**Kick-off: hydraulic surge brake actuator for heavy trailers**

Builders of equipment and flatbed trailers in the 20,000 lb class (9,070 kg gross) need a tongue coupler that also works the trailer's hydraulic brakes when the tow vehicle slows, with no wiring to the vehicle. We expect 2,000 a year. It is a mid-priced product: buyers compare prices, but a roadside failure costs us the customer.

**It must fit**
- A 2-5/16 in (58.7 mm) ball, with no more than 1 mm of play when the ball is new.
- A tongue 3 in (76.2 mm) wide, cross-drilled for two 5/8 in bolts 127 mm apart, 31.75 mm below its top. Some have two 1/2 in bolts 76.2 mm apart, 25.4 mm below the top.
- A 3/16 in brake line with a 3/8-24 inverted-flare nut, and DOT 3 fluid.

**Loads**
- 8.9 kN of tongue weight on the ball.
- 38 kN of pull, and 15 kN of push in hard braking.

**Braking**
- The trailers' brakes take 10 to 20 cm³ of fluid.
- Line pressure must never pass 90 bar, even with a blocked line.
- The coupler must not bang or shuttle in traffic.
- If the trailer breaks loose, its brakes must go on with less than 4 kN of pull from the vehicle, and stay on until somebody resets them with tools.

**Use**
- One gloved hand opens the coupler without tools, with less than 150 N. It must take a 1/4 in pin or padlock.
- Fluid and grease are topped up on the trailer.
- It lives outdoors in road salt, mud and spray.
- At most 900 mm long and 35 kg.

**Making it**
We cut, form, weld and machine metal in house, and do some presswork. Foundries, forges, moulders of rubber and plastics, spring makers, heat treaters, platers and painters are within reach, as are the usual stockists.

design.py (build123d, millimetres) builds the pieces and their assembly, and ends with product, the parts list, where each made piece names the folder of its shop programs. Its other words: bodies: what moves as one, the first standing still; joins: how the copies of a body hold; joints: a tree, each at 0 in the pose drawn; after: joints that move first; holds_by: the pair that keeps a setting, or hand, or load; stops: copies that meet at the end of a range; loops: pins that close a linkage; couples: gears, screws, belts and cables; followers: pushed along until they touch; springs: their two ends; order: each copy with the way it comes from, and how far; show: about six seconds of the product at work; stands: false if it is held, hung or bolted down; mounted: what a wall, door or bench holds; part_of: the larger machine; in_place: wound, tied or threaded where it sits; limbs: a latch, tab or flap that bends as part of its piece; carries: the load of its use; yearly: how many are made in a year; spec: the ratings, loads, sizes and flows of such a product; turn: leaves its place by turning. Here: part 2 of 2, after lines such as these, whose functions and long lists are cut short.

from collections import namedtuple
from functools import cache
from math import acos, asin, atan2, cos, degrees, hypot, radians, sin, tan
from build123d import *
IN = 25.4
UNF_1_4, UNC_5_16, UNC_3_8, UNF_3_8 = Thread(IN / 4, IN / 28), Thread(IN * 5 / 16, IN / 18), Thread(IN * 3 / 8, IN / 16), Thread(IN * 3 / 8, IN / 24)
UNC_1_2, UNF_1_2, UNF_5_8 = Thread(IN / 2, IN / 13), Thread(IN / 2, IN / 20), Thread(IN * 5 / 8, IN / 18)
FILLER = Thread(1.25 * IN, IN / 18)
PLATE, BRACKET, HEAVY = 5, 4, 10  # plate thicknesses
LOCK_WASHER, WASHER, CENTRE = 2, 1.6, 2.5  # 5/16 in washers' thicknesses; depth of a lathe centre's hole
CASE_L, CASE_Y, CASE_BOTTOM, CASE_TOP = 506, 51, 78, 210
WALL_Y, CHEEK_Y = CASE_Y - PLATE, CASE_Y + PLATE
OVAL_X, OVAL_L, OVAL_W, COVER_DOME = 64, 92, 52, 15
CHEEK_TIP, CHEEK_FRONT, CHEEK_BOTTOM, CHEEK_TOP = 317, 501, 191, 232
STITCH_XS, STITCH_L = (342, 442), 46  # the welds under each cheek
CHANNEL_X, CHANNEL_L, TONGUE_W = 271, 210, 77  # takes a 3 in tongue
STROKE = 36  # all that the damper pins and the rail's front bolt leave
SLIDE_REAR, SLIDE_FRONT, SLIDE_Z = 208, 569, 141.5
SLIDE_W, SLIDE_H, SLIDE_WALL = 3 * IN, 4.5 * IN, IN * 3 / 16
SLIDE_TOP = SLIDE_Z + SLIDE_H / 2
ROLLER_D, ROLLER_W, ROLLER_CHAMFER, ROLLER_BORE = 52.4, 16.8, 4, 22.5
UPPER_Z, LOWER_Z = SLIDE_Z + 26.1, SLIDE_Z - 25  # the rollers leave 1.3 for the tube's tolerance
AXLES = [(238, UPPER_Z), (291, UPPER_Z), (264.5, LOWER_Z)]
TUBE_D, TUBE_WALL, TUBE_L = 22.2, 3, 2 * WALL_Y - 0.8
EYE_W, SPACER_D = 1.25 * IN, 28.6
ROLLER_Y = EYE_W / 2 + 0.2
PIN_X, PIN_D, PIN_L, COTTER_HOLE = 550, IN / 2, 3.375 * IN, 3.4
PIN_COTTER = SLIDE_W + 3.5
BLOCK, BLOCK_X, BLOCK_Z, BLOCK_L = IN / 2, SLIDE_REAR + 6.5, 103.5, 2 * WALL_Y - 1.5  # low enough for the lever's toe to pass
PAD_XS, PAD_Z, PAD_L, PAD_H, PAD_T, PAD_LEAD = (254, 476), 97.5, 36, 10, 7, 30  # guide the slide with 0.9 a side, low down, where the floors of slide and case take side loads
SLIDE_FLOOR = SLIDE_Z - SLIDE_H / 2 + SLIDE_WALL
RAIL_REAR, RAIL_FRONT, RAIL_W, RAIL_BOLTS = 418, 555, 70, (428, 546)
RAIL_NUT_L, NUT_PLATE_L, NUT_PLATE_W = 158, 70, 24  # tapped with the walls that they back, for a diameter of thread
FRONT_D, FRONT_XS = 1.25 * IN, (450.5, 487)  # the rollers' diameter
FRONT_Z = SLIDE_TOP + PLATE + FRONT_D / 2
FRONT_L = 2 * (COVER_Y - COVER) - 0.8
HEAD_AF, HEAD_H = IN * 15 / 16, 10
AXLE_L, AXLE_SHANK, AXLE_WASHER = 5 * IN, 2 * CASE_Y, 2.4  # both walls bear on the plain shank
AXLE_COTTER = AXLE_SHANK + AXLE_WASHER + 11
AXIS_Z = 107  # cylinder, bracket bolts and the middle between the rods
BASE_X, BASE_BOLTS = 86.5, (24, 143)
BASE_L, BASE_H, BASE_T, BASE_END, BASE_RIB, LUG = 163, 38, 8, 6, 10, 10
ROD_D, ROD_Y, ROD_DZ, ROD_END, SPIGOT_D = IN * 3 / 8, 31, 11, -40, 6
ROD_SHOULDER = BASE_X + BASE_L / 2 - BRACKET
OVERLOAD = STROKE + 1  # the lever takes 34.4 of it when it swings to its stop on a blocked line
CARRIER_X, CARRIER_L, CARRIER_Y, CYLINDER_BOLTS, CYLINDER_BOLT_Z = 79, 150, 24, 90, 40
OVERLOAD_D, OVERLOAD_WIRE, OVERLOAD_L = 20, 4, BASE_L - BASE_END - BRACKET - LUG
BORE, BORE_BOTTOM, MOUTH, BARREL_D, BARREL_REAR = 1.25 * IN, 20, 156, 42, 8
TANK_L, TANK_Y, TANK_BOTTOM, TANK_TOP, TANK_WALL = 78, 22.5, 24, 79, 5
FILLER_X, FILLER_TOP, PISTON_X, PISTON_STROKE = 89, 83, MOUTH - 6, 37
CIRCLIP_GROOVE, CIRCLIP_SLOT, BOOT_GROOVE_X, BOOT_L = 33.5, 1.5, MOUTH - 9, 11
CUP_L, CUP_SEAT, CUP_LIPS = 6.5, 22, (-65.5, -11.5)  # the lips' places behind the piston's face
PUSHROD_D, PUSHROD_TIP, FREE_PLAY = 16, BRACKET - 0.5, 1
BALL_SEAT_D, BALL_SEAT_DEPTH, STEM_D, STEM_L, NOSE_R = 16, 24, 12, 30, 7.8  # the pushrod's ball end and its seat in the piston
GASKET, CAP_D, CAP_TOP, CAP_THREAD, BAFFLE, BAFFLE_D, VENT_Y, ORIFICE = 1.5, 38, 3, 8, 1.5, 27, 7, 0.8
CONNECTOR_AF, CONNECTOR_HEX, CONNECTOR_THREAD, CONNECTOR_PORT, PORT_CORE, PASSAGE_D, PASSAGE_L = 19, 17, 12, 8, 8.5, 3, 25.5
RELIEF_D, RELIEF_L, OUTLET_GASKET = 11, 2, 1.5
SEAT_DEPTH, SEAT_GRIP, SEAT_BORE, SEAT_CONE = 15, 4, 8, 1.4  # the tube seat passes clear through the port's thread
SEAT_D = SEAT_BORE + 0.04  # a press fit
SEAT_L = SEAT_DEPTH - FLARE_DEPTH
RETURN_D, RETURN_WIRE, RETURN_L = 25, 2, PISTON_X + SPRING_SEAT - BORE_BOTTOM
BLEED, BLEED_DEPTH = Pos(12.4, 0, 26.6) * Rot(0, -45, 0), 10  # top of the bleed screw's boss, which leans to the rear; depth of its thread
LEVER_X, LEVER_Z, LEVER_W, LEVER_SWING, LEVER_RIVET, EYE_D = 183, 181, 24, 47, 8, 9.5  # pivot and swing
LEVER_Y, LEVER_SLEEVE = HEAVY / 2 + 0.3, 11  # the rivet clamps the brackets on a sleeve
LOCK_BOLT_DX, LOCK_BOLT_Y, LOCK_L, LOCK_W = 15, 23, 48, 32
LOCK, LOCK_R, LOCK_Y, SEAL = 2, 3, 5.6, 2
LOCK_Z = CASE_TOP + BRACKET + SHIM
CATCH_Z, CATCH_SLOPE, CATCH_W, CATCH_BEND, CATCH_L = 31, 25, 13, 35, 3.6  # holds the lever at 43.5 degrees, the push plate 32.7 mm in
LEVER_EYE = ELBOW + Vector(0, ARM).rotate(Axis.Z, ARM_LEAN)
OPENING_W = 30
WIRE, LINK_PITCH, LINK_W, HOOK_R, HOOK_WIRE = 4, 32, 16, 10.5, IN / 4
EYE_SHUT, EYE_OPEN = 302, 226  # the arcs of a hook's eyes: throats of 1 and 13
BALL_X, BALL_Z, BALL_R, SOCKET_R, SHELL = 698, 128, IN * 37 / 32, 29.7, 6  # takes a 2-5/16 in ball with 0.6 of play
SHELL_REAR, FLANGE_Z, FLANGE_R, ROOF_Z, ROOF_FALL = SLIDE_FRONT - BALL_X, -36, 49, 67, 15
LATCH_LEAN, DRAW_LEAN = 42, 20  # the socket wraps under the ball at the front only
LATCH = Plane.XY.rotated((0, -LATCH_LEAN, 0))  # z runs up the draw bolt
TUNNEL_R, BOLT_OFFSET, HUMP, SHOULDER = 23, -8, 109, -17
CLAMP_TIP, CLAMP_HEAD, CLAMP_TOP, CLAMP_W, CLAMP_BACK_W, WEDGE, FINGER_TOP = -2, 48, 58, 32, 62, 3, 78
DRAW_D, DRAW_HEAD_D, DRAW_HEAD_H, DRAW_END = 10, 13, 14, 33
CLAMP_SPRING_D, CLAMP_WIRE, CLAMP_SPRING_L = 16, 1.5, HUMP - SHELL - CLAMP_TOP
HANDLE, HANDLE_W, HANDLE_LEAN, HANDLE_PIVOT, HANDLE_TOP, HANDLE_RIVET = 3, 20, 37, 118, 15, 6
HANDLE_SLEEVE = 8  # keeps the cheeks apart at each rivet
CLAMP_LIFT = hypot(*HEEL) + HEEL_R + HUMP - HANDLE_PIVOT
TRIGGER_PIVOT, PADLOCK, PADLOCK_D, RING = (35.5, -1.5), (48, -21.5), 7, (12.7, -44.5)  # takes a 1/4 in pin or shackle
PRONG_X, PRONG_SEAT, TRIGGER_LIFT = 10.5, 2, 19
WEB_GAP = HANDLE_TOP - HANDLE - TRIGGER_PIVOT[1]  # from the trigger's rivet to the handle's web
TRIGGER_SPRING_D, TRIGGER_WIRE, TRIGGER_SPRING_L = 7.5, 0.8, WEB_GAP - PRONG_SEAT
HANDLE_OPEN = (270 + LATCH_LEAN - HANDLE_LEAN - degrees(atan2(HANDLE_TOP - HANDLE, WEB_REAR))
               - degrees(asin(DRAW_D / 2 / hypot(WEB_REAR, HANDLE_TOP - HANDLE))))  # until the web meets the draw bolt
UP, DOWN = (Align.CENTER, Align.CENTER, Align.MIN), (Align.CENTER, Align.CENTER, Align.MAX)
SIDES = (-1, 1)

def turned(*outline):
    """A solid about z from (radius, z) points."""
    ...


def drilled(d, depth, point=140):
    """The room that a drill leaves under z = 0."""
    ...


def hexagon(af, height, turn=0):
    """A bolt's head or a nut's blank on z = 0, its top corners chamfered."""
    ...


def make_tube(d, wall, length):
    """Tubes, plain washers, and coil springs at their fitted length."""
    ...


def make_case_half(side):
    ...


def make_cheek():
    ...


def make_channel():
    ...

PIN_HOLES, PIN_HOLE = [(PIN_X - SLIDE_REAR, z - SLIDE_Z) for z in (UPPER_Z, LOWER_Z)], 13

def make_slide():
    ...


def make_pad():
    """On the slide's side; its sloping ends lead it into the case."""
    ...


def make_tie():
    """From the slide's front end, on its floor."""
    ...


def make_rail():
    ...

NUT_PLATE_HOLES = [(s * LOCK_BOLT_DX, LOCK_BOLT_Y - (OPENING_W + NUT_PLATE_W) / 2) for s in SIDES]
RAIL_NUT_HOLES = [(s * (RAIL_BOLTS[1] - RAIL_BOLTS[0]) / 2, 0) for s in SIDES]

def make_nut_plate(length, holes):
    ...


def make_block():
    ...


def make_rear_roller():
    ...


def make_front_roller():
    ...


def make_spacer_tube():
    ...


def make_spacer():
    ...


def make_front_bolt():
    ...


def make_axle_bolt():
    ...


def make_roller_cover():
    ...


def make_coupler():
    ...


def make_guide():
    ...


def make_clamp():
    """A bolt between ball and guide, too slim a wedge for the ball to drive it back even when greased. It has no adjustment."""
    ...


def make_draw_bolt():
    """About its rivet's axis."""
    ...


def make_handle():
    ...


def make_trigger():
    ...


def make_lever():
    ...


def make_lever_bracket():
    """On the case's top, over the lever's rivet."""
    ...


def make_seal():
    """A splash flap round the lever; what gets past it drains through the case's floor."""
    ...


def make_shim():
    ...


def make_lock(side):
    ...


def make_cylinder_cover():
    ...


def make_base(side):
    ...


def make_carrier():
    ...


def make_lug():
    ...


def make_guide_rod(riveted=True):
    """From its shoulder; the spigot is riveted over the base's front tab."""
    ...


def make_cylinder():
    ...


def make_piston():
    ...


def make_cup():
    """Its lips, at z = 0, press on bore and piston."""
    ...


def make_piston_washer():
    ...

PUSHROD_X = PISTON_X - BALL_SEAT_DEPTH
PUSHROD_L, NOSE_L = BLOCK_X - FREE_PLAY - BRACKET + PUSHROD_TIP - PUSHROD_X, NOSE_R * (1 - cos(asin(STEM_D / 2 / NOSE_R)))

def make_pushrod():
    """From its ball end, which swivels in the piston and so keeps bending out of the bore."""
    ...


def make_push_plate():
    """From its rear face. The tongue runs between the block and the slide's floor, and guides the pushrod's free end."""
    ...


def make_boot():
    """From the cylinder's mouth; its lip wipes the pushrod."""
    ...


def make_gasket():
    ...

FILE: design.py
def make_filler_cap(stock=0):
    """As moulded, the spigot has stock for its thread, which is cut and not moulded"""
    r, end = FILLER.d / 2, -CAP_THREAD - GASKET
    spigot = [(r + stock, 0), (r + stock / 2, end)] if stock else [(r, 0), (r, end + 0.8), (r - 0.8, end)]
    with BuildPart() as cap:
        add(turned((0, CAP_TOP), (CAP_D / 2 - 0.1, CAP_TOP), (CAP_D / 2, 0), *spigot,
                   (BAFFLE_D / 2 + 0.1, end), (BAFFLE_D / 2, end + BAFFLE), (r - 3.1, end + BAFFLE), (r - 3.3, 0), (0, 0)))
        with BuildSketch(Plane.XY.offset(CAP_TOP)):  # finger grip
            SlotOverall(CAP_D - 6, 2.4)
        extrude(amount=8, taper=2)
        fillet(cap.faces().filter_by_position(Axis.Z, CAP_TOP, CAP_TOP).filter_by(Plane.XY)[0].inner_wires()[0].edges(), 0.8)
        fillet(cap.edges().filter_by_position(Axis.Z, 0, 0).sort_by(SortBy.LENGTH)[0], 1)
        with Locations((0, VENT_Y, CAP_TOP)):  # vent
            Hole(0.5)
    return cap.part

def make_baffle():
    """Lies on a step in the cap's spigot, so that no splash reaches the vent; its own hole lies on the other side."""
    with BuildPart() as baffle:
        Cylinder(BAFFLE_D / 2, BAFFLE, align=UP)
        with Locations((0, -VENT_Y, BAFFLE)):
            Hole(1)
    return baffle.part


PORT_OUTLINE = [(PORT_CORE / 2, 0), (PORT_CORE / 2, SEAT_GRIP + 1 - SEAT_DEPTH), (SEAT_BORE / 2, SEAT_GRIP - SEAT_DEPTH), (SEAT_BORE / 2, -SEAT_DEPTH)]


def make_connector():
    """1/2-20 into the cylinder, sealed by a copper gasket under the hexagon; 3/8-24 for the nut of a 3/16 in line."""
    r, port = UNF_1_2.d / 2, UNF_3_8.d / 2
    with BuildPart() as connector:
        add(hexagon(CONNECTOR_AF, CONNECTOR_HEX))
        add(turned((0, 0), (RELIEF_D / 2, 0), (RELIEF_D / 2, -RELIEF_L), (r, -RELIEF_L), (r, 1 - CONNECTOR_THREAD), (r - 1, -CONNECTOR_THREAD), (0, -CONNECTOR_THREAD)))
        with Locations((0, 0, CONNECTOR_HEX)):
            Hole(port, CONNECTOR_PORT)
            add(turned((0, 0), *PORT_OUTLINE, (0, -SEAT_DEPTH)), mode=Mode.SUBTRACT)
            add(drilled(PASSAGE_D, PASSAGE_L, 118), mode=Mode.SUBTRACT)
        Hole(ORIFICE / 2)
    return connector.part


SEAT_OUTLINE = [(PASSAGE_D / 2 + 0.1, SEAT_L + SEAT_CONE), (PASSAGE_D / 2 + 0.1 + SEAT_CONE * tan(radians(42)), SEAT_L), (SEAT_D / 2, SEAT_L)]


def make_tube_seat():
    """SAE J512: an 84 degree cone for the line's double flare."""
    return turned((PASSAGE_D / 2, SEAT_L + SEAT_CONE), *SEAT_OUTLINE, (SEAT_D / 2, 0.3), (SEAT_D / 2 - 0.3, 0), (PASSAGE_D / 2, 0))


def make_seam_bead():
    """The rippled butt weld up the coupler's side, from z = 0."""
    r, sunk, ripple, ripples = 6, 3.5, 6, 14
    with BuildPart() as bead:
        add(turned((0, 0), *[p for k in range(ripples) for p in ((r - 0.8, k * ripple), (r, k * ripple + 1.5))], (r - 1, ripples * ripple), (0, ripples * ripple)))
        split(bisect_by=Plane.XZ.offset(sunk))
    return Pos(0, sunk, 0) * bead.part


def make_stitch():
    """A fillet weld along x, in the corner between +y and +z."""
    leg = 3.5
    with BuildPart() as bead:
        with BuildSketch():
            SlotOverall(STITCH_L, 2 * leg)
            split(bisect_by=Plane.XZ, keep=Keep.BOTTOM)
        revolve(axis=Axis.X, revolution_arc=90)
    return bead.part


def make_channel_bead():
    """Fills the groove between the channel's corner and the case's floor."""
    y = TONGUE_W / 2 + PLATE
    with BuildPart() as bead:
        with BuildSketch(Plane.YZ):
            with Locations((y - 3, -3)):
                Circle(5.5)
            RectangleRounded(2 * CASE_Y, CASE_Y, 2 * PLATE, align=(Align.CENTER, Align.MIN), mode=Mode.SUBTRACT)
            RectangleRounded(2 * y, y, 2 * PLATE, align=(Align.CENTER, Align.MAX), mode=Mode.SUBTRACT)
        extrude(amount=CHANNEL_L / 2, both=True)
    return bead.part


# Bought parts
def make_bolt(thread, length, af, head):
    r = thread.d / 2
    with BuildPart() as bolt:
        add(hexagon(af, head, 30))
        add(turned((0, 0), (r, 0), (r, 0.7 - length), (r - 0.7, -length), (0, -length)))
    return bolt.part


def make_nut(thread, af, height, slots=0):
    with BuildPart() as nut:
        add(hexagon(af, height, 30))
        Hole(thread.d / 2)
        if slots:
            with Locations(*[Location((0, 0, height), (0, 0, a)) for a in (0, 60, 120)]):
                Box(2 * af, 4.5, slots, align=DOWN, mode=Mode.SUBTRACT)
    return nut.part


def make_lock_washer(bore, d, t, teeth=0):
    with BuildPart() as washer:
        add(make_tube(d, (d - bore) / 2, t))
        with PolarLocations(d / 2, teeth or 1):
            Box((d - bore) / 2 if teeth else d - bore + 1, 1.5 if teeth else 0.5, 2 * t, mode=Mode.SUBTRACT)
    return washer.part


def make_drilled(part, z):
    with BuildPart() as pin:
        add(part)
        with Locations(Plane.YZ.shift_origin((0, 0, z))):
            Hole(COTTER_HOLE / 2)
    return pin.part


def make_cotter(grip, length):
    """Along x through a pin of that diameter, its legs bent apart."""
    with BuildPart() as cotter:
        Cylinder(1.5, grip + 2, rotation=(0, 90, 0))
        with Locations((-grip / 2 - 3.2, 0, 0)):
            add(make_tube(6.4, 1.6, 2.6).moved(Pos(0, 0, -1.3)))
        with Locations(*[Location((grip / 2 + 0.6, s * 0.5, 0), (0, 0, s * 55)) for s in SIDES]):
            Box(length - grip - 2, 1.3, 2.4, align=(Align.MIN, Align.CENTER, Align.CENTER))
    return cotter.part


def make_nipple():
    with BuildPart() as nipple:
        add(hexagon(8, 3))
        add(turned((1.2, -5), (UNF_1_4.d / 2, -5), (UNF_1_4.d / 2, 3), (2.4, 4.4), (2.4, 5.8), (3.25, 6.8), (3.25, 7.9), (1.6, 10.5), (0, 10.5), (0, 0), (1.2, 0)))
    return nipple.part


def make_bleed_screw():
    """From its boss's top; its cone shuts the passage to the bore."""
    r, seat = UNF_1_4.d / 2, -BLEED_DEPTH
    with BuildPart() as screw:
        with Locations((0, 0, 3)):
            add(hexagon(8, 6))
        add(turned((0, seat - r + 1), (1, seat - r + 1), (r, seat), (r, 9), (2.2, 10.4), (2.2, 12), (2.9, 13), (2, 16), (0, 16)))
    return screw.part


def make_rivet(d, grip):
    with BuildPart() as rivet:
        with BuildSketch(Plane.XZ.shift_origin((0, 0, -grip / 2))):
            with BuildLine():
                Polyline((0, 0), (d / 2, 0), (d / 2, grip / 2), (0.875 * d, grip / 2))
                crown = TangentArc((0, grip / 2 + 0.6 * d), (0.875 * d, grip / 2), tangent=(1, 0))
                Line(crown @ 0, (0, 0))
            make_face()
        revolve(axis=Axis.Z)
        mirror(about=Plane.XY.offset(-grip / 2))
    return rivet.part


def make_circlip():
    with BuildPart() as ring:
        add(make_tube(CIRCLIP_GROOVE, 3.4, 1.3))
        Box(7, BORE, 4, align=(Align.CENTER, Align.MIN, Align.CENTER), mode=Mode.SUBTRACT)
    return ring.part


def make_damper_body():
    """The sleeve in its eye spans the slide: it centres the damper and loads the pin next to the walls."""
    sleeve = SLIDE_W - 2 * SLIDE_WALL - 2
    with BuildPart() as body:
        Cylinder(14, EYE_W, rotation=(90, 0, 0))
        Cylinder(10, sleeve, rotation=(90, 0, 0))
        add(turned((0, 10), (8, 10), (8, 18), (19, 24), (19, 172), (17, 174), (6.1, 174), (6.1, 28), (0, 28)), rotation=(0, -90, 0))
        Cylinder(PIN_HOLE / 2, sleeve, rotation=(90, 0, 0), mode=Mode.SUBTRACT)
    return body.part


def make_damper_rod():
    with BuildPart() as rod:
        Cylinder(16, EYE_W, rotation=(90, 0, 0))
        Cylinder(6, 185, rotation=(0, 90, 0), align=UP)
        Cylinder(ROLLER_BORE / 2, EYE_W, rotation=(90, 0, 0), mode=Mode.SUBTRACT)
    return rod.part


def make_hook(second_eye):
    """About the middle of its first eye; the second lies along x."""
    with BuildPart() as hook:
        with BuildLine() as wire:
            for way, arc in zip(SIDES, (second_eye, EYE_SHUT)):
                JernArc((HOOK_R, 0), (0, way), HOOK_R, arc)
        with BuildSketch(wire.wire() ^ 0):
            Circle(HOOK_WIRE / 2)
        sweep()
    return hook.part


CHAIN_RUN = [(-88, 36, 19), (-92, 66, -57), (198, 78, -22), (194, 91, 76), (189, 87, -10), (186, 89, 85), (6, 89, 3), (11, 53, 105), (0, 0, 15),
             (0, 0, 108), (3, 0, 0), (18, 0, 105), *[(heading, 0, 210 + 90 * k) for k, heading in enumerate((50, 82, 112, 144, 172, 180, 184, 212, 248, 284, 320, 355, 15, 30))]]
LINK_R, HANGING_LINKS = (LINK_W - WIRE) / 2, 11


def chain_links(hook):
    """Each link's place, at the centre of its first bow, and the point where it bears on the one before."""
    eye, r, links, pivots = hook * Pos(2 * HOOK_R, 0, 0), HOOK_R, [], []
    for heading, dip, roll in CHAIN_RUN:
        turn = Rot(0, 0, heading) * Rot(0, dip, 0) * Rot(roll, 0, 0)
        pull = (turn.x_axis.direction + eye.x_axis.direction * bool(links)).normalized()
        out, on = [(pull - pull.project_to_line(at.z_axis.direction)).normalized() for at in (eye, turn)]
        wire, gap = eye.position + out * r, WIRE + 0.12 if links else (WIRE + HOOK_WIRE) / 2 + 0.65
        pivots.append(Axis(wire - pull * gap / 2, pull))
        links.append(Pos(wire - pull * gap + on * LINK_R) * turn)
        eye, r = links[-1] * Pos(LINK_PITCH + WIRE - 2 * LINK_R, 0, 0), LINK_R
    return links, pivots


def make_link():
    with BuildPart() as link:
        with BuildSketch(mode=Mode.PRIVATE) as middle:
            with Locations((-LINK_R, 0)):
                SlotOverall(LINK_PITCH + WIRE, 2 * LINK_R, align=(Align.MIN, Align.CENTER))
        path = middle.sketch_local.wire()
        with BuildSketch(path ^ 0):
            Circle(WIRE / 2)
        sweep(path=path)
    return link.part


# Places
NEAR, FAR, FORWARD, REARWARD = Rot(90, 0, 0), Rot(-90, 0, 0), Rot(0, 90, 0), Rot(0, -90, 0)  # where a piece's z points
BALL = Pos(BALL_X, 0, BALL_Z)
CLAMP_AT = BALL * LATCH.location
HANDLE_AT = CLAMP_AT * Pos(BOLT_OFFSET, 0, HANDLE_PIVOT) * Rot(0, LATCH_LEAN - HANDLE_LEAN, 0)
TRIGGER_AT = HANDLE_AT * Pos(TRIGGER_PIVOT[0], 0, TRIGGER_PIVOT[1])
LEVER_AT = Pos(LEVER_X, 0, LEVER_Z)
EYE_AT = LEVER_AT * Pos(LEVER_EYE.X, 0, LEVER_EYE.Y)
HOOK_AT = EYE_AT * Pos(0, 0, 0.75 - HOOK_R) * Rot(0, 0, -90) * Rot(0, 8, 0) * Rot(-90, 0, 0)
LINKS, PIVOTS = chain_links(HOOK_AT)
END_HOOK_AT = LINKS[-1] * Pos(LINK_PITCH - LINK_R - HOOK_WIRE / 2 - 2.3, 0, 0) * Rot(60, 0, 0) * Rot(0, 5.5, 0) * Pos(HOOK_R, 0, 0)
RODS = [(s * ROD_Y, AXIS_Z + dz) for s in SIDES for dz in (ROD_DZ, -ROD_DZ)]

LOCK_BOLTS = [Pos(LEVER_X + a * LOCK_BOLT_DX, b * LOCK_BOLT_Y, LOCK_Z + LOCK) for a in SIDES for b in SIDES]
TOP_BOLTS = [Pos(x, 0, SLIDE_TOP + PLATE) for x in RAIL_BOLTS]
SIDE_BOLTS = [Pos(x, s * CASE_Y, AXIS_Z) * turn for s, turn in zip(SIDES, (NEAR, FAR)) for x in BASE_BOLTS]
THROUGH_BOLTS = [Pos(CARRIER_X + s * CYLINDER_BOLTS / 2, 0, AXIS_Z + CYLINDER_BOLT_Z) for s in SIDES]
CYLINDER_Y, STAR = CARRIER_Y + BRACKET, 1
CONNECTOR_AT, CAP_AT = Pos(BARREL_REAR - OUTLET_GASKET, 0, AXIS_Z) * REARWARD, Pos(FILLER_X, 0, AXIS_Z + FILLER_TOP + 0.85 * GASKET)
STITCHES = [*[Pos(x + STITCH_L / 2, s * CASE_Y, CHEEK_BOTTOM) * Rot(turn, 0, 0) for s, turn in zip(SIDES, (180, -90)) for x in STITCH_XS],
            Pos(SLIDE_FRONT, 0, BALL_Z + ROOF_Z) * Rot(0, 0, -90)]

if __name__ == "__main__":
    cheek, rear_roller, front_roller, tube, lug, carrier = make_cheek(), make_rear_roller(), make_front_roller(), make_spacer_tube(), make_lug(), make_carrier()
    front_bolt, axle_bolt, rod, cup, bracket, pad = make_front_bolt(), make_axle_bolt(), make_guide_rod(), make_cup(), make_lever_bracket(), make_pad()

    damper_body, damper_rod, nipple, spring = make_damper_body(), make_damper_rod(), make_nipple(), make_tube(OVERLOAD_D, OVERLOAD_WIRE, OVERLOAD_L)
    top_bolt, side_bolt, through_bolt = make_bolt(UNC_5_16, IN * 5 / 8, 12.7, 5.2), make_bolt(UNC_5_16, IN / 2, 12.7, 5.2), make_bolt(UNC_3_8, 2.75 * IN, 14.3, 6)
    slotted_nut, front_nut, through_nut = make_nut(UNF_5_8, HEAD_AF, 14, 5.6), make_nut(UNC_1_2, 19, 11), make_nut(UNC_3_8, 14.3, 8.3)
    top_washer, front_washer = make_lock_washer(8.2, 14.8, LOCK_WASHER), make_lock_washer(13, 22, 3.2)
    side_washer, through_washer = make_lock_washer(8.2, 15, STAR, 10), make_lock_washer(9.9, 17.5, STAR, 10)
    pin = make_drilled(turned((0, 4), (7, 4), (8, 3), (8, 0), (PIN_D / 2, 0), (PIN_D / 2, 1 - PIN_L), (PIN_D / 2 - 1, -PIN_L), (0, -PIN_L)), -PIN_COTTER)
    nut_cotter, pin_cotter = make_cotter(HEAD_AF, 1.25 * IN), make_cotter(PIN_D, IN)
    lock_bolt, shim, nut_plate = make_bolt(UNC_5_16, IN * 3 / 4, 12.7, 5.2), make_shim(), make_nut_plate(NUT_PLATE_L, NUT_PLATE_HOLES)
    link, rivet, spacer, sleeve = make_link(), make_rivet(HANDLE_RIVET, HANDLE_W), make_tube(13, 2.3, 4.2), make_tube(HANDLE_SLEEVE, 0.9, HANDLE_W - 2 * HANDLE)
    seam_bead, stitch, channel_bead, axle_washer = make_seam_bead(), make_stitch(), make_channel_bead(), make_tube(33.3, 8.3, AXLE_WASHER)
    assembly = Compound(children=[
        Location() * make_case_half(-1),  # Right case half-1
        Location() * make_case_half(1),  # Left case half-1
        *[Pos(0, s * (CASE_Y + PLATE / 2), 0) * cheek for s in SIDES],  # Cheek plate
        *[Pos(LEVER_X, 0, CASE_TOP - PLATE) * Rot(0, 0, turn) * Pos(0, (OPENING_W + NUT_PLATE_W) / 2, 0) * nut_plate for turn in (180, 0)],  # Lever nut plate
        Pos(CHANNEL_X, 0, 0) * make_channel(),  # Mounting channel-1
        Pos(SLIDE_REAR, 0, SLIDE_Z) * make_slide(),  # Slide-1
        Pos(sum(RAIL_BOLTS) / 2, 0, SLIDE_TOP - SLIDE_WALL) * make_nut_plate(RAIL_NUT_L, RAIL_NUT_HOLES),  # Rail nut plate-1
        *[Pos(x, 0, PAD_Z) * Rot(0, 0, turn) * Pos(0, (SLIDE_W + PAD_T) / 2, 0) * pad for x in PAD_XS for turn in (180, 0)],  # Guide pad
        Pos(SLIDE_FRONT, 0, SLIDE_FLOOR) * make_tie(),  # Tie plate-1
        *[Pos(SLIDE_FRONT, 0, BALL_Z + FLANGE_Z + 2 * SHELL) * Rot(0, 0, turn) * Pos(0, -SLIDE_W / 2, 0) * seam_bead for turn in (0, 180)],  # Seam weld
        *[at * stitch for at in STITCHES],  # Stitch weld
        *[Pos(CHANNEL_X + CHANNEL_L / 2, 0, CASE_BOTTOM) * Rot(0, 0, turn) * channel_bead for turn in (180, 0)],  # Channel weld
        Pos(RAIL_REAR, 0, SLIDE_TOP) * make_rail(),  # Centering rail-1
        Pos(BLOCK_X + BLOCK / 2, 0, BLOCK_Z) * make_block(),  # Pushrod block-1
        BALL * make_coupler(),  # Coupler shell-1
        CLAMP_AT * make_guide(),  # Clamp guide-1
        CLAMP_AT * make_clamp(),  # Ball clamp-1
        CLAMP_AT * Pos(BOLT_OFFSET, 0, HANDLE_PIVOT) * make_draw_bolt(),  # Draw bolt-1
        CLAMP_AT * Pos(BOLT_OFFSET, 0, CLAMP_TOP) * make_tube(CLAMP_SPRING_D, CLAMP_WIRE, CLAMP_SPRING_L),  # Clamp spring-1
        CLAMP_AT * Pos(BOLT_OFFSET, 0, CLAMP_HEAD - WASHER) * make_tube(17.5, 4.4, WASHER),  # Clamp washer-1
        CLAMP_AT * Pos(BOLT_OFFSET, 0, CLAMP_HEAD - WASHER) * Rot(180, 0, 0) * make_nut(UNC_5_16, 12.7, 8.7),  # Clamp lock nut-1
        HANDLE_AT * make_handle(),  # Handle-1
        TRIGGER_AT * make_trigger(),  # Trigger-1
        TRIGGER_AT * Pos(PRONG_X, 0, PRONG_SEAT) * make_tube(TRIGGER_SPRING_D, TRIGGER_WIRE, TRIGGER_SPRING_L),  # Trigger spring-1
        *[TRIGGER_AT * turn * Pos(0, 0, PLATE / 2 + 0.15) * spacer for turn in (NEAR, FAR)],  # Trigger spacer
        *[at * NEAR * Pos(0, 0, HANDLE - HANDLE_W / 2) * sleeve for at in (HANDLE_AT, TRIGGER_AT)],  # Handle sleeve
        *[at * NEAR * Pos(0, 0, HANDLE_W / 2) * rivet for at in (HANDLE_AT, TRIGGER_AT)],  # Handle rivet
        *[Pos(PIN_X, 0, z) * damper_body for _, z in AXLES[1:]],  # Damper body
        *[Pos(x, 0, z) * damper_rod for x, z in AXLES[1:]],  # Damper rod
        *[Pos(PIN_X, -SLIDE_W / 2, z) * NEAR * Rot(0, 0, 90) * pin for _, z in AXLES[1:]],  # Damper pin
        *[Pos(PIN_X, PIN_COTTER - SLIDE_W / 2, z) * FORWARD * Rot(90, 0, 0) * pin_cotter for _, z in AXLES[1:]],  # Pin cotter
        *[Pos(x, 0, z) * turn * Pos(0, 0, ROLLER_Y) * rear_roller for x, z in AXLES for turn in (NEAR, FAR)],  # Rear roller
        *[Pos(x, TUBE_L / 2, z) * NEAR * tube for x, z in AXLES],  # Spacer tube
        Pos(AXLES[0][0], EYE_W / 2, UPPER_Z) * NEAR * make_spacer(),  # Spacer-1
        *[Pos(x, -CASE_Y, z) * NEAR * Rot(0, 0, 90) * axle_bolt for x, z in AXLES],  # Greased axle bolt
        *[Pos(x, CASE_Y, z) * FAR * axle_washer for x, z in AXLES],  # Axle washer
        *[Pos(x, CASE_Y + AXLE_WASHER, z) * FAR * Rot(0, 0, 90) * slotted_nut for x, z in AXLES],  # Slotted nut
        *[Pos(x, AXLE_COTTER - CASE_Y, z) * FAR * Rot(0, 0, 90) * nut_cotter for x, z in AXLES],  # Nut cotter
        *[Pos(x, FRONT_L / 2, FRONT_Z) * NEAR * front_roller for x in FRONT_XS],  # Front roller
        Location() * make_roller_cover(),  # Roller cover-1
        *[Pos(x, -CHEEK_Y, FRONT_Z) * NEAR * front_bolt for x in FRONT_XS],  # Front roller bolt
        *[Pos(x, CHEEK_Y, FRONT_Z) * FAR * front_washer for x in FRONT_XS],  # Roller lock washer
        *[Pos(x, CHEEK_Y + 3.2, FRONT_Z) * FAR * front_nut for x in FRONT_XS],  # Roller nut
        *[Pos(x, -y - HEAD_H, z) * NEAR * nipple for x, y, z in [*[(x, CASE_Y, z) for x, z in AXLES], *[(x, CHEEK_Y, FRONT_Z) for x in FRONT_XS]]],  # Grease nipple
        LEVER_AT * make_lever(),  # Breakaway lever-1
        *[Pos(LEVER_X, 0, CASE_TOP) * Rot(0, 0, turn) * bracket for turn in (180, 0)],  # Lever bracket
        LEVER_AT * NEAR * Pos(0, 0, -LEVER_Y) * make_tube(LEVER_SLEEVE, 1.4, 2 * LEVER_Y),  # Lever sleeve-1
        LEVER_AT * NEAR * Pos(0, 0, LEVER_Y + BRACKET) * make_rivet(LEVER_RIVET, 2 * (LEVER_Y + BRACKET)),  # Lever rivet-1
        Pos(LEVER_X, 0, CASE_TOP + BRACKET) * make_seal(),  # Weather seal-1
        Pos(LEVER_X, 0, LOCK_Z) * make_lock(-1),  # Right lock-1
        Pos(LEVER_X, 0, LOCK_Z) * make_lock(1),  # Left lock-1
        *[Pos(LEVER_X, 0, CASE_TOP + BRACKET) * Rot(0, 0, turn) * shim for turn in (180, 0)],  # Lock shim
        *[at * top_washer for at in TOP_BOLTS + LOCK_BOLTS],  # Top lock washer
        *[at * Pos(0, 0, LOCK_WASHER) * lock_bolt for at in LOCK_BOLTS],  # Lock bolt
        *[at * Pos(0, 0, LOCK_WASHER) * top_bolt for at in TOP_BOLTS],  # Top bolt
        HOOK_AT * make_hook(EYE_SHUT),  # S-hook-1
        END_HOOK_AT * make_hook(EYE_OPEN),  # Hitch S-hook-1
        *[at * link for at in LINKS],  # Chain link
        Pos(BASE_X, 0, AXIS_Z) * make_base(-1),  # Right bracket base-1
        Pos(BASE_X, 0, AXIS_Z) * make_base(1),  # Left bracket base-1
        *[Pos(CARRIER_X, s * (CARRIER_Y + BRACKET / 2), AXIS_Z) * carrier for s in SIDES],  # Carrier plate
        *[Pos(CARRIER_X + s * (CARRIER_L + LUG) / 2, 0, AXIS_Z) * Rot(0, 0, turn) * lug for turn in (180, 0) for s in SIDES],  # Carrier lug
        *[Pos(ROD_SHOULDER, y, z) * FORWARD * rod for y, z in RODS],  # Guide rod
        *[Pos(ROD_SHOULDER - LUG, y, z) * REARWARD * spring for y, z in RODS],  # Overload spring
        *[at * side_washer for at in SIDE_BOLTS],  # Side star washer
        *[at * Pos(0, 0, STAR) * side_bolt for at in SIDE_BOLTS],  # Side bolt
        Pos(0, 0, AXIS_Z) * make_cylinder(),  # Cylinder body-1
        Pos(0, 0, AXIS_Z) * BLEED * make_bleed_screw(),  # Bleed screw-1
        *[at * NEAR * Pos(0, 0, CYLINDER_Y) * through_bolt for at in THROUGH_BOLTS],  # Cylinder bolt
        *[at * FAR * Pos(0, 0, CYLINDER_Y) * through_washer for at in THROUGH_BOLTS],  # Cylinder star washer
        *[at * FAR * Pos(0, 0, CYLINDER_Y + STAR) * through_nut for at in THROUGH_BOLTS],  # Cylinder nut
        Pos(PISTON_X, 0, AXIS_Z) * FORWARD * make_piston(),  # Piston-1
        *[Pos(PISTON_X + lip, 0, AXIS_Z) * FORWARD * cup for lip in CUP_LIPS],  # Piston cup
        Pos(PISTON_X + CUP_LIPS[0] + CUP_L, 0, AXIS_Z) * FORWARD * make_piston_washer(),  # Piston washer-1
        Pos(BORE_BOTTOM, 0, AXIS_Z) * FORWARD * make_tube(RETURN_D, RETURN_WIRE, RETURN_L),  # Return spring-1
        Pos(PISTON_X, 0, AXIS_Z) * FORWARD * make_circlip(),  # Circlip-1
        Pos(PUSHROD_X, 0, AXIS_Z) * FORWARD * make_pushrod(),  # Pushrod-1
        Pos(PUSHROD_X + PUSHROD_L - PUSHROD_TIP, 0, AXIS_Z) * make_push_plate(),  # Push plate-1
        Pos(MOUTH, 0, AXIS_Z) * FORWARD * make_boot(),  # Boot-1
        Pos(BARREL_REAR, 0, AXIS_Z) * REARWARD * make_tube(18, 2.55, OUTLET_GASKET),  # Outlet gasket-1
        CONNECTOR_AT * make_connector(),  # Orifice connector-1
        CONNECTOR_AT * Pos(0, 0, CONNECTOR_HEX - SEAT_DEPTH) * make_tube_seat(),  # Tube seat-1
        Pos(FILLER_X, 0, AXIS_Z + FILLER_TOP) * make_gasket(),  # Cap gasket-1
        CAP_AT * make_filler_cap(),  # Filler cap-1
        CAP_AT * Pos(0, 0, -CAP_THREAD - GASKET) * make_baffle(),  # Cap baffle-1
        Pos(OVAL_X, 0, CASE_TOP) * make_cylinder_cover(),  # Cylinder cover-1
    ])


def made(name, material, finish="zinc steel", *threads, **more):
    return {name: {"folder": name.lower().replace(" ", "_"), "material": material, "finish": finish, **({"threads": list(threads)} if threads else {}), **more}}


def bought(name, what, *threads, material="mild steel", finish="zinc steel", **more):
    return {name: {"bought": what, "material": material, "finish": finish, **({"threads": list(threads)} if threads else {}), **more}}


def male(thread, z0, z1):
    return {"male": True, "d": thread.d, "pitch": thread.pitch, "from": [0, 0, z0], "to": [0, 0, z1]}


def female(thread, z0, z1, x=0):
    return {"male": False, "d": thread.d, "pitch": thread.pitch, "from": [x, 0, z0], "to": [x, 0, z1]}


def copies(name, *numbers):
    return [f"{name}-{n}" for n in numbers]


def put(names, *way):
    """One step of assembly: the copies, and their straight moves from their place outward."""
    return {"put": [names] if isinstance(names, str) else names, **({"path": [list(move) for move in way]} if way else {})}


def point(place):
    return list(place.position)


S235, S355, EPDM, SPRING, HOOK_STEEL = "mild steel S235", "structural steel S355", "rubber EPDM", "spring steel", "bolt steel 23MnB4"
X, Y, Z, U = Vector(1, 0, 0), Vector(0, 1, 0), Vector(0, 0, 1), LATCH.z_dir
CHAIN = ["S-hook-1", *copies("Chain link", *range(1, len(LINKS) + 1)), "Hitch S-hook-1"]
HANGING = CHAIN[:HANGING_LINKS + 1]
ROLLERS = [(f"Rear roller-{2 * k + n}", x, z) for k, (x, z) in enumerate(AXLES) for n in (1, 2)] + [(f"Front roller-{k + 1}", x, FRONT_Z) for k, x in enumerate(FRONT_XS)]

product = {
    "name": "Hydraulic surge brake actuator",
    "yearly": 2000,
    "part_of": "trailer",
    "stands": False,
    "mounted": ["Mounting channel-1"],
    "pieces": {
        # Bent and drawn pieces of S355 take its cold-forming grade, S355MC
        **made("Right case half", S355), **made("Left case half", S355), **made("Cheek plate", S355), **made("Mounting channel", S355),
        **made("Lever nut plate", S355), **made("Rail nut plate", S355),
        **made("Slide", S355), **made("Guide pad", S355), **made("Tie plate", S355), **made("Centering rail", S355), **made("Pushrod block", "steel C45"),
        **made("Coupler shell", S355), **made("Clamp guide", S355), **made("Ball clamp", "alloy steel 42CrMo4"), **made("Draw bolt", "steel C45", "zinc steel", male(UNC_5_16, DRAW_END - HANDLE_PIVOT, CLAMP_HEAD + 3 - HANDLE_PIVOT)),
        **made("Handle", S235), **made("Trigger", S355), **made("Clamp spring", SPRING), **made("Trigger spring", SPRING),

        **made("Rear roller", "steel C45"), **made("Front roller", "steel C45"), **made("Spacer tube", "alloy steel 42CrMo4"), **made("Spacer", S355), **made("Roller cover", S235),
        **made("Greased axle bolt", "alloy steel 42CrMo4"), **made("Front roller bolt", "alloy steel 42CrMo4"),
        **made("Breakaway lever", "alloy steel 42CrMo4"), **made("Lever bracket", S355), **made("Lock shim", S235), **made("Weather seal", EPDM, "black rubber"),
        **made("Right lock", "steel C45"), **made("Left lock", "steel C45"),
        **made("Right bracket base", "cast steel"), **made("Left bracket base", "cast steel"), **made("Carrier plate", S355), **made("Carrier lug", S355),
        **made("Guide rod", "stainless steel 316", "steel", set=True), **made("Overload spring", SPRING),
        **made("Cylinder body", "cast iron", "black paint", female(FILLER, FILLER_TOP, FILLER_TOP - 10, FILLER_X),
               {**female(UNF_1_2, 0, 0), "from": [BARREL_REAR, 0, 0], "to": [BORE_BOTTOM, 0, 0]}),
        **made("Piston", "aluminium 6061-T6", "aluminium"), **made("Piston cup", EPDM, "black rubber"),

        **made("Return spring", SPRING, "steel"), **made("Pushrod", S355), **made("Push plate", S355),
        **made("Boot", EPDM, "black rubber"), **made("Orifice connector", "brass C360", "brass", male(UNF_1_2, -RELIEF_L, -CONNECTOR_THREAD), female(UNF_3_8, CONNECTOR_HEX, CONNECTOR_HEX - CONNECTOR_PORT)),
        **made("Cap gasket", EPDM, "black rubber"), **made("Filler cap", "PP", "black plastic", male(FILLER, -GASKET, -GASKET - CAP_THREAD)),
        **made("Cap baffle", "PP", "black plastic"), **made("Tube seat", "brass C360", "brass"), **made("Cylinder cover", EPDM, "black rubber"),
        **made("Piston washer", SPRING, "steel"),
        **bought("Damper body", "hydraulic damper with sleeved eyes, 38 mm tube, 80 mm stroke", finish="black paint", grams=400),
        **bought("Damper rod", "hydraulic damper with sleeved eyes, 38 mm tube, 80 mm stroke", finish="chrome", grams=200),
        **bought("Damper pin", "clevis pin 1/2 x 3-3/8 in"),
        **bought("Pin cotter", "opened split pin 1/8 x 1 in", set=True), **bought("Nut cotter", "opened split pin 1/8 x 1-1/4 in", set=True),
        **bought("Axle washer", "plain washer 5/8 in"),
        **bought("Slotted nut", "slotted hex nut 5/8-18 UNF", female(UNF_5_8, 0, 14)),
        **bought("Roller nut", "hex nut 1/2-13 UNC", female(UNC_1_2, 0, 11)), **bought("Roller lock washer", "spring lock washer 1/2 in"),
        **bought("Grease nipple", "grease nipple 1/4-28 UNF, straight", male(UNF_1_4, 0, -5)),
        **bought("Bleed screw", "brake bleed screw 1/4-28 UNF", male(UNF_1_4, 0, -BLEED_DEPTH)),
        **bought("Top bolt", "hex bolt 5/16-18 UNC x 5/8 in, grade 5", male(UNC_5_16, 0, -IN * 5 / 8)), **bought("Top lock washer", "spring lock washer 5/16 in"),
        **bought("Lock bolt", "hex bolt 5/16-18 UNC x 3/4 in, grade 5", male(UNC_5_16, 0, -IN * 3 / 4)),
        **bought("Side bolt", "hex bolt 5/16-18 UNC x 1/2 in, grade 5", male(UNC_5_16, 0, -IN / 2)), **bought("Side star washer", "toothed lock washer 5/16 in"),
        **bought("Cylinder bolt", "hex bolt 3/8-16 UNC x 2-3/4 in, grade 5", male(UNC_3_8, -1.75 * IN, -2.75 * IN)),
        **bought("Cylinder nut", "hex nut 3/8-16 UNC", female(UNC_3_8, 0, 8.3)), **bought("Cylinder star washer", "toothed lock washer 3/8 in"),
        **bought("Clamp lock nut", "nylon-insert lock nut 5/16-18 UNC", female(UNC_5_16, 0, 8.7)), **bought("Clamp washer", "plain washer 5/16 in"),
        "Handle rivet": {"bought": f"RIVET {HANDLE_RIVET}x{HANDLE_W}", "finish": "zinc steel"},
        "Lever rivet": {"bought": f"RIVET {LEVER_RIVET}x{2 * (LEVER_Y + BRACKET):g}", "finish": "zinc steel"},
        **bought("Trigger spacer", "round spacer M8 x 4.2, bore 8.4, outside 13"),
        **bought("Handle sleeve", "round spacer M6 x 14, bore 6.2, outside 8"), **bought("Lever sleeve", "round spacer M8 x 10.6, bore 8.2, outside 11"),
        **bought("Outlet gasket", "flat sealing ring for 1/2 in, 12.9 x 18 x 1.5, soft copper", material="copper", finish="copper"),
        **{name: piece for weld in ("Seam weld", "Stitch weld", "Channel weld") for name, piece in bought(weld, f"MIG filler wire ER70S-6, as laid in a {weld.lower()}").items()},
        **bought("Circlip", "bore circlip 1-1/4 in", material=SPRING, finish="blackened steel", flexible=True),
        **bought("S-hook", "S-hook 1/4 in, hardened and tempered to 35 HRC, both eyes shut", material=HOOK_STEEL, set=True),
        **bought("Hitch S-hook", "S-hook 1/4 in, 35 HRC, one eye open 13 mm, comes fitted to the link chain", material=HOOK_STEEL),
        **bought("Chain link", f"link chain DIN5685-C 4 x 32, {len(CHAIN_RUN)} links, 100 kg, zinc-plated"),  # breaks at 6 kN
    },
    "bodies": {
        "case": ["Right case half-1"],
        "slide": ["Slide-1", "Rail nut plate-1", "Centering rail-1", "Pushrod block-1", "Coupler shell-1", "Clamp guide-1", "Clamp spring-1", "Tie plate-1", "Stitch weld-5",
                  *copies("Guide pad", 1, 2, 3, 4), *[c for name in ("Seam weld", "Damper body", "Damper pin", "Pin cotter", "Top bolt", "Top lock washer") for c in copies(name, 1, 2)]],
        "clamp": ["Ball clamp-1", "Draw bolt-1", "Clamp washer-1", "Clamp lock nut-1"],
        "handle": ["Handle-1", "Trigger spring-1", *[c for name in ("Handle rivet", "Handle sleeve", "Trigger spacer") for c in copies(name, 1, 2)]],
        "trigger": ["Trigger-1"],
        "lever": ["Breakaway lever-1"],
        **{name.lower(): [name] for name in HANGING},
        "cylinder": ["Cylinder body-1", "Bleed screw-1", "Circlip-1", "Return spring-1", "Boot-1", "Outlet gasket-1", "Orifice connector-1", "Tube seat-1", "Cap gasket-1", "Filler cap-1", "Cap baffle-1",
                     *copies("Carrier lug", 1, 2, 3, 4), *[c for name in ("Carrier plate", "Cylinder bolt", "Cylinder star washer", "Cylinder nut") for c in copies(name, 1, 2)]],
        "piston": ["Piston-1", "Piston washer-1", *copies("Piston cup", 1, 2)],
        "pushrod": ["Pushrod-1", "Push plate-1"],
        **{name.lower(): [name] for name, _, _ in ROLLERS},
    },
    "joins": [
        # The guide is welded against a gauge ball and clamp; the rail's nut plate is welded at its front end only, the pads at their ends and underneath
        ["Left case half-1", "Right case half-1", "weld"], ["Cheek plate-1", "Right case half-1", "weld"], ["Cheek plate-2", "Left case half-1", "weld"],
        ["Mounting channel-1", "Right case half-1", "weld"], ["Mounting channel-1", "Left case half-1", "weld"],
        ["Lever nut plate-1", "Right case half-1", "weld"], ["Lever nut plate-2", "Left case half-1", "weld"], ["Rail nut plate-1", "Slide-1", "weld"],
        ["Coupler shell-1", "Slide-1", "weld"], ["Clamp guide-1", "Coupler shell-1", "weld"], ["Push plate-1", "Pushrod-1", "weld"],
        *[["Tie plate-1", name, "weld"] for name in ("Slide-1", "Coupler shell-1", "Clamp guide-1")],
        *[[name, "Slide-1", "weld"] for name in (*copies("Guide pad", 1, 2, 3, 4), *copies("Seam weld", 1, 2), "Stitch weld-5")],
        *[[f"Stitch weld-{k + 1}", f"Cheek plate-{k // 2 + 1}", "weld"] for k in range(4)], *[[name, "Mounting channel-1", "weld"] for name in copies("Channel weld", 1, 2)],
        ["Cap baffle-1", "Filler cap-1", "weld"],  # ultrasonic
        *[[f"Carrier lug-{k + 1}", f"Carrier plate-{k // 2 + 1}", "weld"] for k in range(4)],
        *[[f"Guide rod-{k + 1}", f"{('Right', 'Left')[k // 2]} bracket base-1", "stake"] for k in range(4)],  # with the springs held short in a jig
        ["Cylinder cover-1", "Right case half-1", "snap"], ["Boot-1", "Cylinder body-1", "snap"], ["Piston cup-2", "Piston-1", "snap"], ["Tube seat-1", "Orifice connector-1", "press"],
        *[[*CHAIN[n - 1:n + 1], "linked"] for n in range(len(HANGING) + 1, len(CHAIN))],
    ],
    "joints": [
        {"name": "surge", "type": "slide", "on": "case", "moves": "slide", "at": [CASE_L, 0, SLIDE_Z], "axis": [-1, 0, 0], "range": [0, STROKE], "holds_by": "load"},
        {"name": "overload", "type": "slide", "on": "case", "moves": "cylinder", "at": [BASE_X, 0, AXIS_Z], "axis": [-1, 0, 0], "range": [0, OVERLOAD]},
        {"name": "piston", "type": "slide", "on": "cylinder", "moves": "piston", "at": [PISTON_X, 0, AXIS_Z], "axis": [-1, 0, 0], "range": [0, PISTON_STROKE]},
        {"name": "swivel", "type": "ball", "on": "piston", "moves": "pushrod", "at": [PUSHROD_X + NOSE_R, 0, AXIS_Z], "axis": [1, 0, 0],
         "range": {"tilt": [-0.2, 0.2], "lean": [-0.2, 0.2], "turn": [-2, 2]}},
        {"name": "breakaway", "type": "hinge", "on": "case", "moves": "lever", "at": point(LEVER_AT), "axis": [0, 1, 0], "range": [0, LEVER_SWING]},
        {"name": "clamp", "type": "slide", "on": "slide", "moves": "clamp", "at": point(HANDLE_AT), "axis": list(U), "range": [0, CLAMP_LIFT + 0.3]},
        {"name": "handle", "type": "hinge", "on": "clamp", "moves": "handle", "at": point(HANDLE_AT), "axis": [0, -1, 0], "range": [0, HANDLE_OPEN], "after": {"trigger": TRIGGER_LIFT},
         "holds_by": ["Trigger-1", "Coupler shell-1"]},  # when open, its heel is past centre
        {"name": "trigger", "type": "hinge", "on": "handle", "moves": "trigger", "at": point(TRIGGER_AT), "axis": [0, -1, 0], "range": [0, TRIGGER_LIFT]},
        *[{"name": name.lower(), "type": "hinge", "on": "case", "moves": name.lower(), "at": [x, 0, z], "axis": [0, 1, 0]} for name, x, z in ROLLERS],
        *[{"name": name.lower(), "type": "ball", "on": on.lower(), "moves": name.lower(), "at": list(at.position), "axis": list(at.direction), "range": [-60, 60]}
          for on, name, at in zip(["lever", *HANGING], HANGING, [Axis(point(EYE_AT), -Y), *PIVOTS])],
    ],
    "loops": [{"between": [HANGING[-1].lower(), "case"], "type": "ball", "at": point(LINKS[HANGING_LINKS - 1] * Pos(LINK_PITCH + WIRE - LINK_R, 0, 0)), "axis": list(PIVOTS[HANGING_LINKS].direction)}],
    "stops": [
        {"joint": "surge", "at": 0, "between": ["Slide-1", "Spacer tube-1"]}, {"joint": "surge", "at": STROKE, "between": ["Slide-1", "Spacer tube-2"]},
        {"joint": "overload", "at": 0, "between": ["Carrier lug-2", "Right bracket base-1"]}, {"joint": "overload", "at": OVERLOAD, "between": ["Carrier lug-2", "Right bracket base-1"]},
        {"joint": "piston", "at": 0, "between": ["Piston-1", "Circlip-1"]}, {"joint": "piston", "at": PISTON_STROKE, "between": ["Piston-1", "Cylinder body-1"]},
        *[{"joint": "breakaway", "at": end, "between": ["Breakaway lever-1", "Right case half-1"]} for end in (0, LEVER_SWING)],
        {"joint": "handle", "at": HANDLE_OPEN, "between": ["Handle-1", "Draw bolt-1"]},
        *[{"joint": "trigger", "at": end, "between": ["Trigger-1", "Handle-1"]} for end in (0, TRIGGER_LIFT)],
    ],
    "couples": [{"follows": name.lower(), "drive": "surge", "between": [name, "Centering rail-1" if z == FRONT_Z else "Slide-1"], "friction": True} for name, _, z in ROLLERS if z > LOWER_Z],
    "followers": [
        {"joint": "piston", "between": ["Push plate-1", "Pushrod block-1", "Breakaway lever-1"], "toward": -1},
        {"joint": "clamp", "between": ["Handle-1", "Coupler shell-1"], "toward": -1},
        *[{"joint": f"{side.lower()} catch", "between": [f"{side.lower()} catch", "Breakaway lever-1"], "toward": -1} for side in ("Right", "Left")],
    ],
    "limbs": [{"name": f"{side.lower()} catch", "of": f"{side} lock-1", "box": [[-LOCK_L, -LOCK_W, LOCK_R + LOCK], [LOCK_L, LOCK_W, 2 * CATCH_Z]],
               "at": [LEVER_X, s * (LOCK_Y + LOCK / 2), LOCK_Z + LOCK_R + LOCK], "axis": [-s, 0, 0], "range": [0, 3.7]} for s, side in zip(SIDES, ("Right", "Left"))],
    "springs": [
        *[{"copy": f"Overload spring-{k + 1}", "from": ["case", [ROD_SHOULDER - LUG - OVERLOAD_L, y, z]], "to": ["cylinder", [ROD_SHOULDER - LUG, y, z]]} for k, (y, z) in enumerate(RODS)],
        {"copy": "Return spring-1", "from": ["cylinder", [BORE_BOTTOM, 0, AXIS_Z]], "to": ["piston", [BORE_BOTTOM + RETURN_L, 0, AXIS_Z]]},
        {"copy": "Clamp spring-1", "from": ["clamp", point(CLAMP_AT * Pos(BOLT_OFFSET, 0, CLAMP_TOP))], "to": ["slide", point(CLAMP_AT * Pos(BOLT_OFFSET, 0, HUMP - SHELL))]},
        {"copy": "Trigger spring-1", "from": ["trigger", point(TRIGGER_AT * Pos(PRONG_X, 0, PRONG_SEAT))], "to": ["handle", point(TRIGGER_AT * Pos(PRONG_X, 0, WEB_GAP))]},
    ],
    "order": [
        {"group": "slide", "steps": [
            {"group": "coupler", "steps": [put("Coupler shell-1"), put("Clamp guide-1", Z * -80)]},
            put("Slide-1"), put(copies("Guide pad", 1, 3), Y * -20), put(copies("Guide pad", 2, 4), Y * 20), put("Rail nut plate-1", X * 170), put("Tie plate-1", X * 40), put("@coupler", X * 100),
            put("Seam weld-1", Y * -20), put("Seam weld-2", Y * 20), put("Stitch weld-5", Z * 20),
            put("Clamp spring-1", U * -85, Z * -100), put("Ball clamp-1", U * -64, Z * -80), put("Draw bolt-1", U * 95), put("Handle sleeve-1", Y * -30),
            put("Clamp washer-1", U * -40, Z * -60), put("Clamp lock nut-1", U * -40, Z * -60), put("Handle-1", U * 40), put("Handle rivet-1", Y * -30),
            {"group": "trigger", "steps": [put("Trigger-1"), put("Trigger spring-1", TRIGGER_AT.z_axis.direction * 15),
                                           put("Handle sleeve-2", Y * -20), put("Trigger spacer-1", Y * -20), put("Trigger spacer-2", Y * 20)]},
            put("@trigger", Vector(13, 0, 5), X * 40), put("Handle rivet-2", Y * -30),
            put("Centering rail-1", Z * 20), put(copies("Top lock washer", 1, 2), Z * 20), put(copies("Top bolt", 1, 2), Z * 30),
            *[step for n in (2, 1) for step in (put([f"Damper body-{n}", f"Damper rod-{n}"], X * -380), put(f"Damper pin-{n}", Y * -100), put(f"Pin cotter-{n}", Z * 18, Y * 20))],
            put(copies("Rear roller", 3, 4, 5, 6), X * -130), put(copies("Spacer tube", 2, 3), Y * -100),
            put("Spacer-1", X * -70), put(copies("Rear roller", 1, 2), X * -70), put("Spacer tube-1", Y * -100), put("Pushrod block-1", Y * -100)]},
        {"group": "lever", "steps": [put("Breakaway lever-1"), put("Lever sleeve-1", Y * -20), put("Lever bracket-1", Y * -20), put("Lever bracket-2", Y * 20), put("Lever rivet-1", Y * -40)]},
        {"group": "pushrod", "steps": [put("Pushrod-1"), put("Push plate-1", X * 20), put("Boot-1", X * -60)]},
        {"group": "piston", "steps": [put("Piston-1"), put("Piston cup-2", X * 30), put("Piston washer-1", X * -40), put("Piston cup-1", X * -40), put("Return spring-1", X * -40)]},
        *[{"group": f"{side} bracket", "steps": [
            put(f"Carrier plate-{n}"), put(f"Carrier lug-{2 * n - 1}", X * -20), put(f"Carrier lug-{2 * n}", X * 20), put(f"{side} bracket base-1", Y * 40 * s),
            put(copies("Overload spring", 2 * n - 1, 2 * n), Y * -40 * s), put(copies("Guide rod", 2 * n - 1, 2 * n), X * -180)]}
          for n, s, side in ((1, -1, "Right"), (2, 1, "Left"))],
        {"group": "cylinder", "steps": [
            put("Cylinder body-1"), put("Bleed screw-1", BLEED.z_axis.direction * 20), put("@piston", X * 140), put("Circlip-1", X * 20), put("@pushrod", X * 40),  # the boot holds it until the unit is in the case
            {"group": "outlet", "steps": [put("Orifice connector-1"), put("Tube seat-1", X * -20)]}, put("Outlet gasket-1", X * -20), put("@outlet", X * -20),
            put("@Right bracket", Y * -30), put("@Left bracket", Y * 30), put(copies("Cylinder bolt", 1, 2), Y * -90),
            put(copies("Cylinder star washer", 1, 2), Y * 25), put(copies("Cylinder nut", 1, 2), Y * 25)]},
        {"group": "left half", "steps": [put("Left case half-1"), put("Lever nut plate-2", Z * -20, Y * -60)]},
        put("Right case half-1"), put("Lever nut plate-1", Z * -20, Y * 60), put("@left half", Y * 30), put("Cheek plate-1", Y * -20), put("Cheek plate-2", Y * 20), put("Mounting channel-1", Z * -20),
        put(["Channel weld-1", *copies("Stitch weld", 1, 2)], Y * -20), put(["Channel weld-2", *copies("Stitch weld", 3, 4)], Y * 20),
        put("@lever", Z * 15, Vector(-10, 0, 25), Vector(-20, 0, 24), Z * 30),
        put("@slide", X * 320), put(copies("Greased axle bolt", 1, 2, 3), Y * -150), put(copies("Axle washer", 1, 2, 3), Y * 45),
        put(copies("Slotted nut", 1, 2, 3), Y * 45), put(copies("Nut cotter", 1, 2, 3), Z * 30),
        put(copies("Front roller", 1, 2), Z * 50), put("Roller cover-1", Z * 50), put(copies("Front roller bolt", 1, 2), Y * -150),
        put(copies("Roller lock washer", 1, 2), Y * 30), put(copies("Roller nut", 1, 2), Y * 30), put(copies("Grease nipple", 1, 2, 3, 4, 5), Y * -20),
        put("Weather seal-1", Z * 80), put(copies("Lock shim", 1, 2), Z * 20), put("Right lock-1", Y * -40), put("Left lock-1", Y * 40),
        put(copies("Top lock washer", 3, 4, 5, 6), Z * 50), put(copies("Lock bolt", 1, 2, 3, 4), Z * 50),
        put("@cylinder", X * -280), put(copies("Side star washer", 1, 2), Y * -20), put(copies("Side star washer", 3, 4), Y * 20),
        put(copies("Side bolt", 1, 2), Y * -20), put(copies("Side bolt", 3, 4), Y * 20),
        {"group": "cap", "steps": [put("Filler cap-1"), put("Cap baffle-1", Z * -10)]},
        put("Cap gasket-1", Z * 25, Y * -80), put("@cap", Z * 14, X * -25, Z * 20, Y * -80), put("Cylinder cover-1", Z * 9, Y * -80),
        put("S-hook-1", Y * -40), *[{"put": [name], "in_place": "threaded"} for name in CHAIN[1:]],
    ],
    "carries": [{"on": ["Coupler shell-1"], "newtons": 8900, "way": [0, 0, 1]}],
    "spec": {
        "size": [789, None, 267], "grams": 28000, "mates": [["Mounting channel-1", "holes 127"], ["Orifice connector-1", "3/8-24"]],
        "loads": [{"on": "Coupler shell-1", "newtons": 38000, "way": [1, 0, 0], "at": [BALL_X + SOCKET_R, 0, BALL_Z]}, {"in": "Cylinder body-1", "bar": 75},
                  {"on": "Ball clamp-1", "newtons": 20000, "way": list(-LATCH.x_dir), "at": point(CLAMP_AT * Pos(-BALL_R, 0, BALL_R * sin(radians(WEDGE))))}],
        "work": [{"drive": "handle", "by": "hand", "out": "clamp", "travel": 20}],
        "flows": [{"of": "glycol", "bar": 75, "in": [FILLER_X, 0, AXIS_Z + TANK_TOP - 20], "out": [BARREL_REAR - 12, 0, AXIS_Z], "open": {"piston": 0}, "shut": {"piston": 3}, "bore": ORIFICE}],
    },
    "show": [
        {"move": {"trigger": TRIGGER_LIFT}, "seconds": 0.4}, {"move": {"handle": HANDLE_OPEN}, "seconds": 0.9}, {"move": {"handle": 0}, "seconds": 0.8}, {"move": {"trigger": 0}, "seconds": 0.3},
        {"move": {"surge": STROKE}, "seconds": 1.2}, {"move": {"surge": 0}, "seconds": 1.2}, {"move": {"breakaway": LEVER_SWING}, "seconds": 1.2},
    ],
}
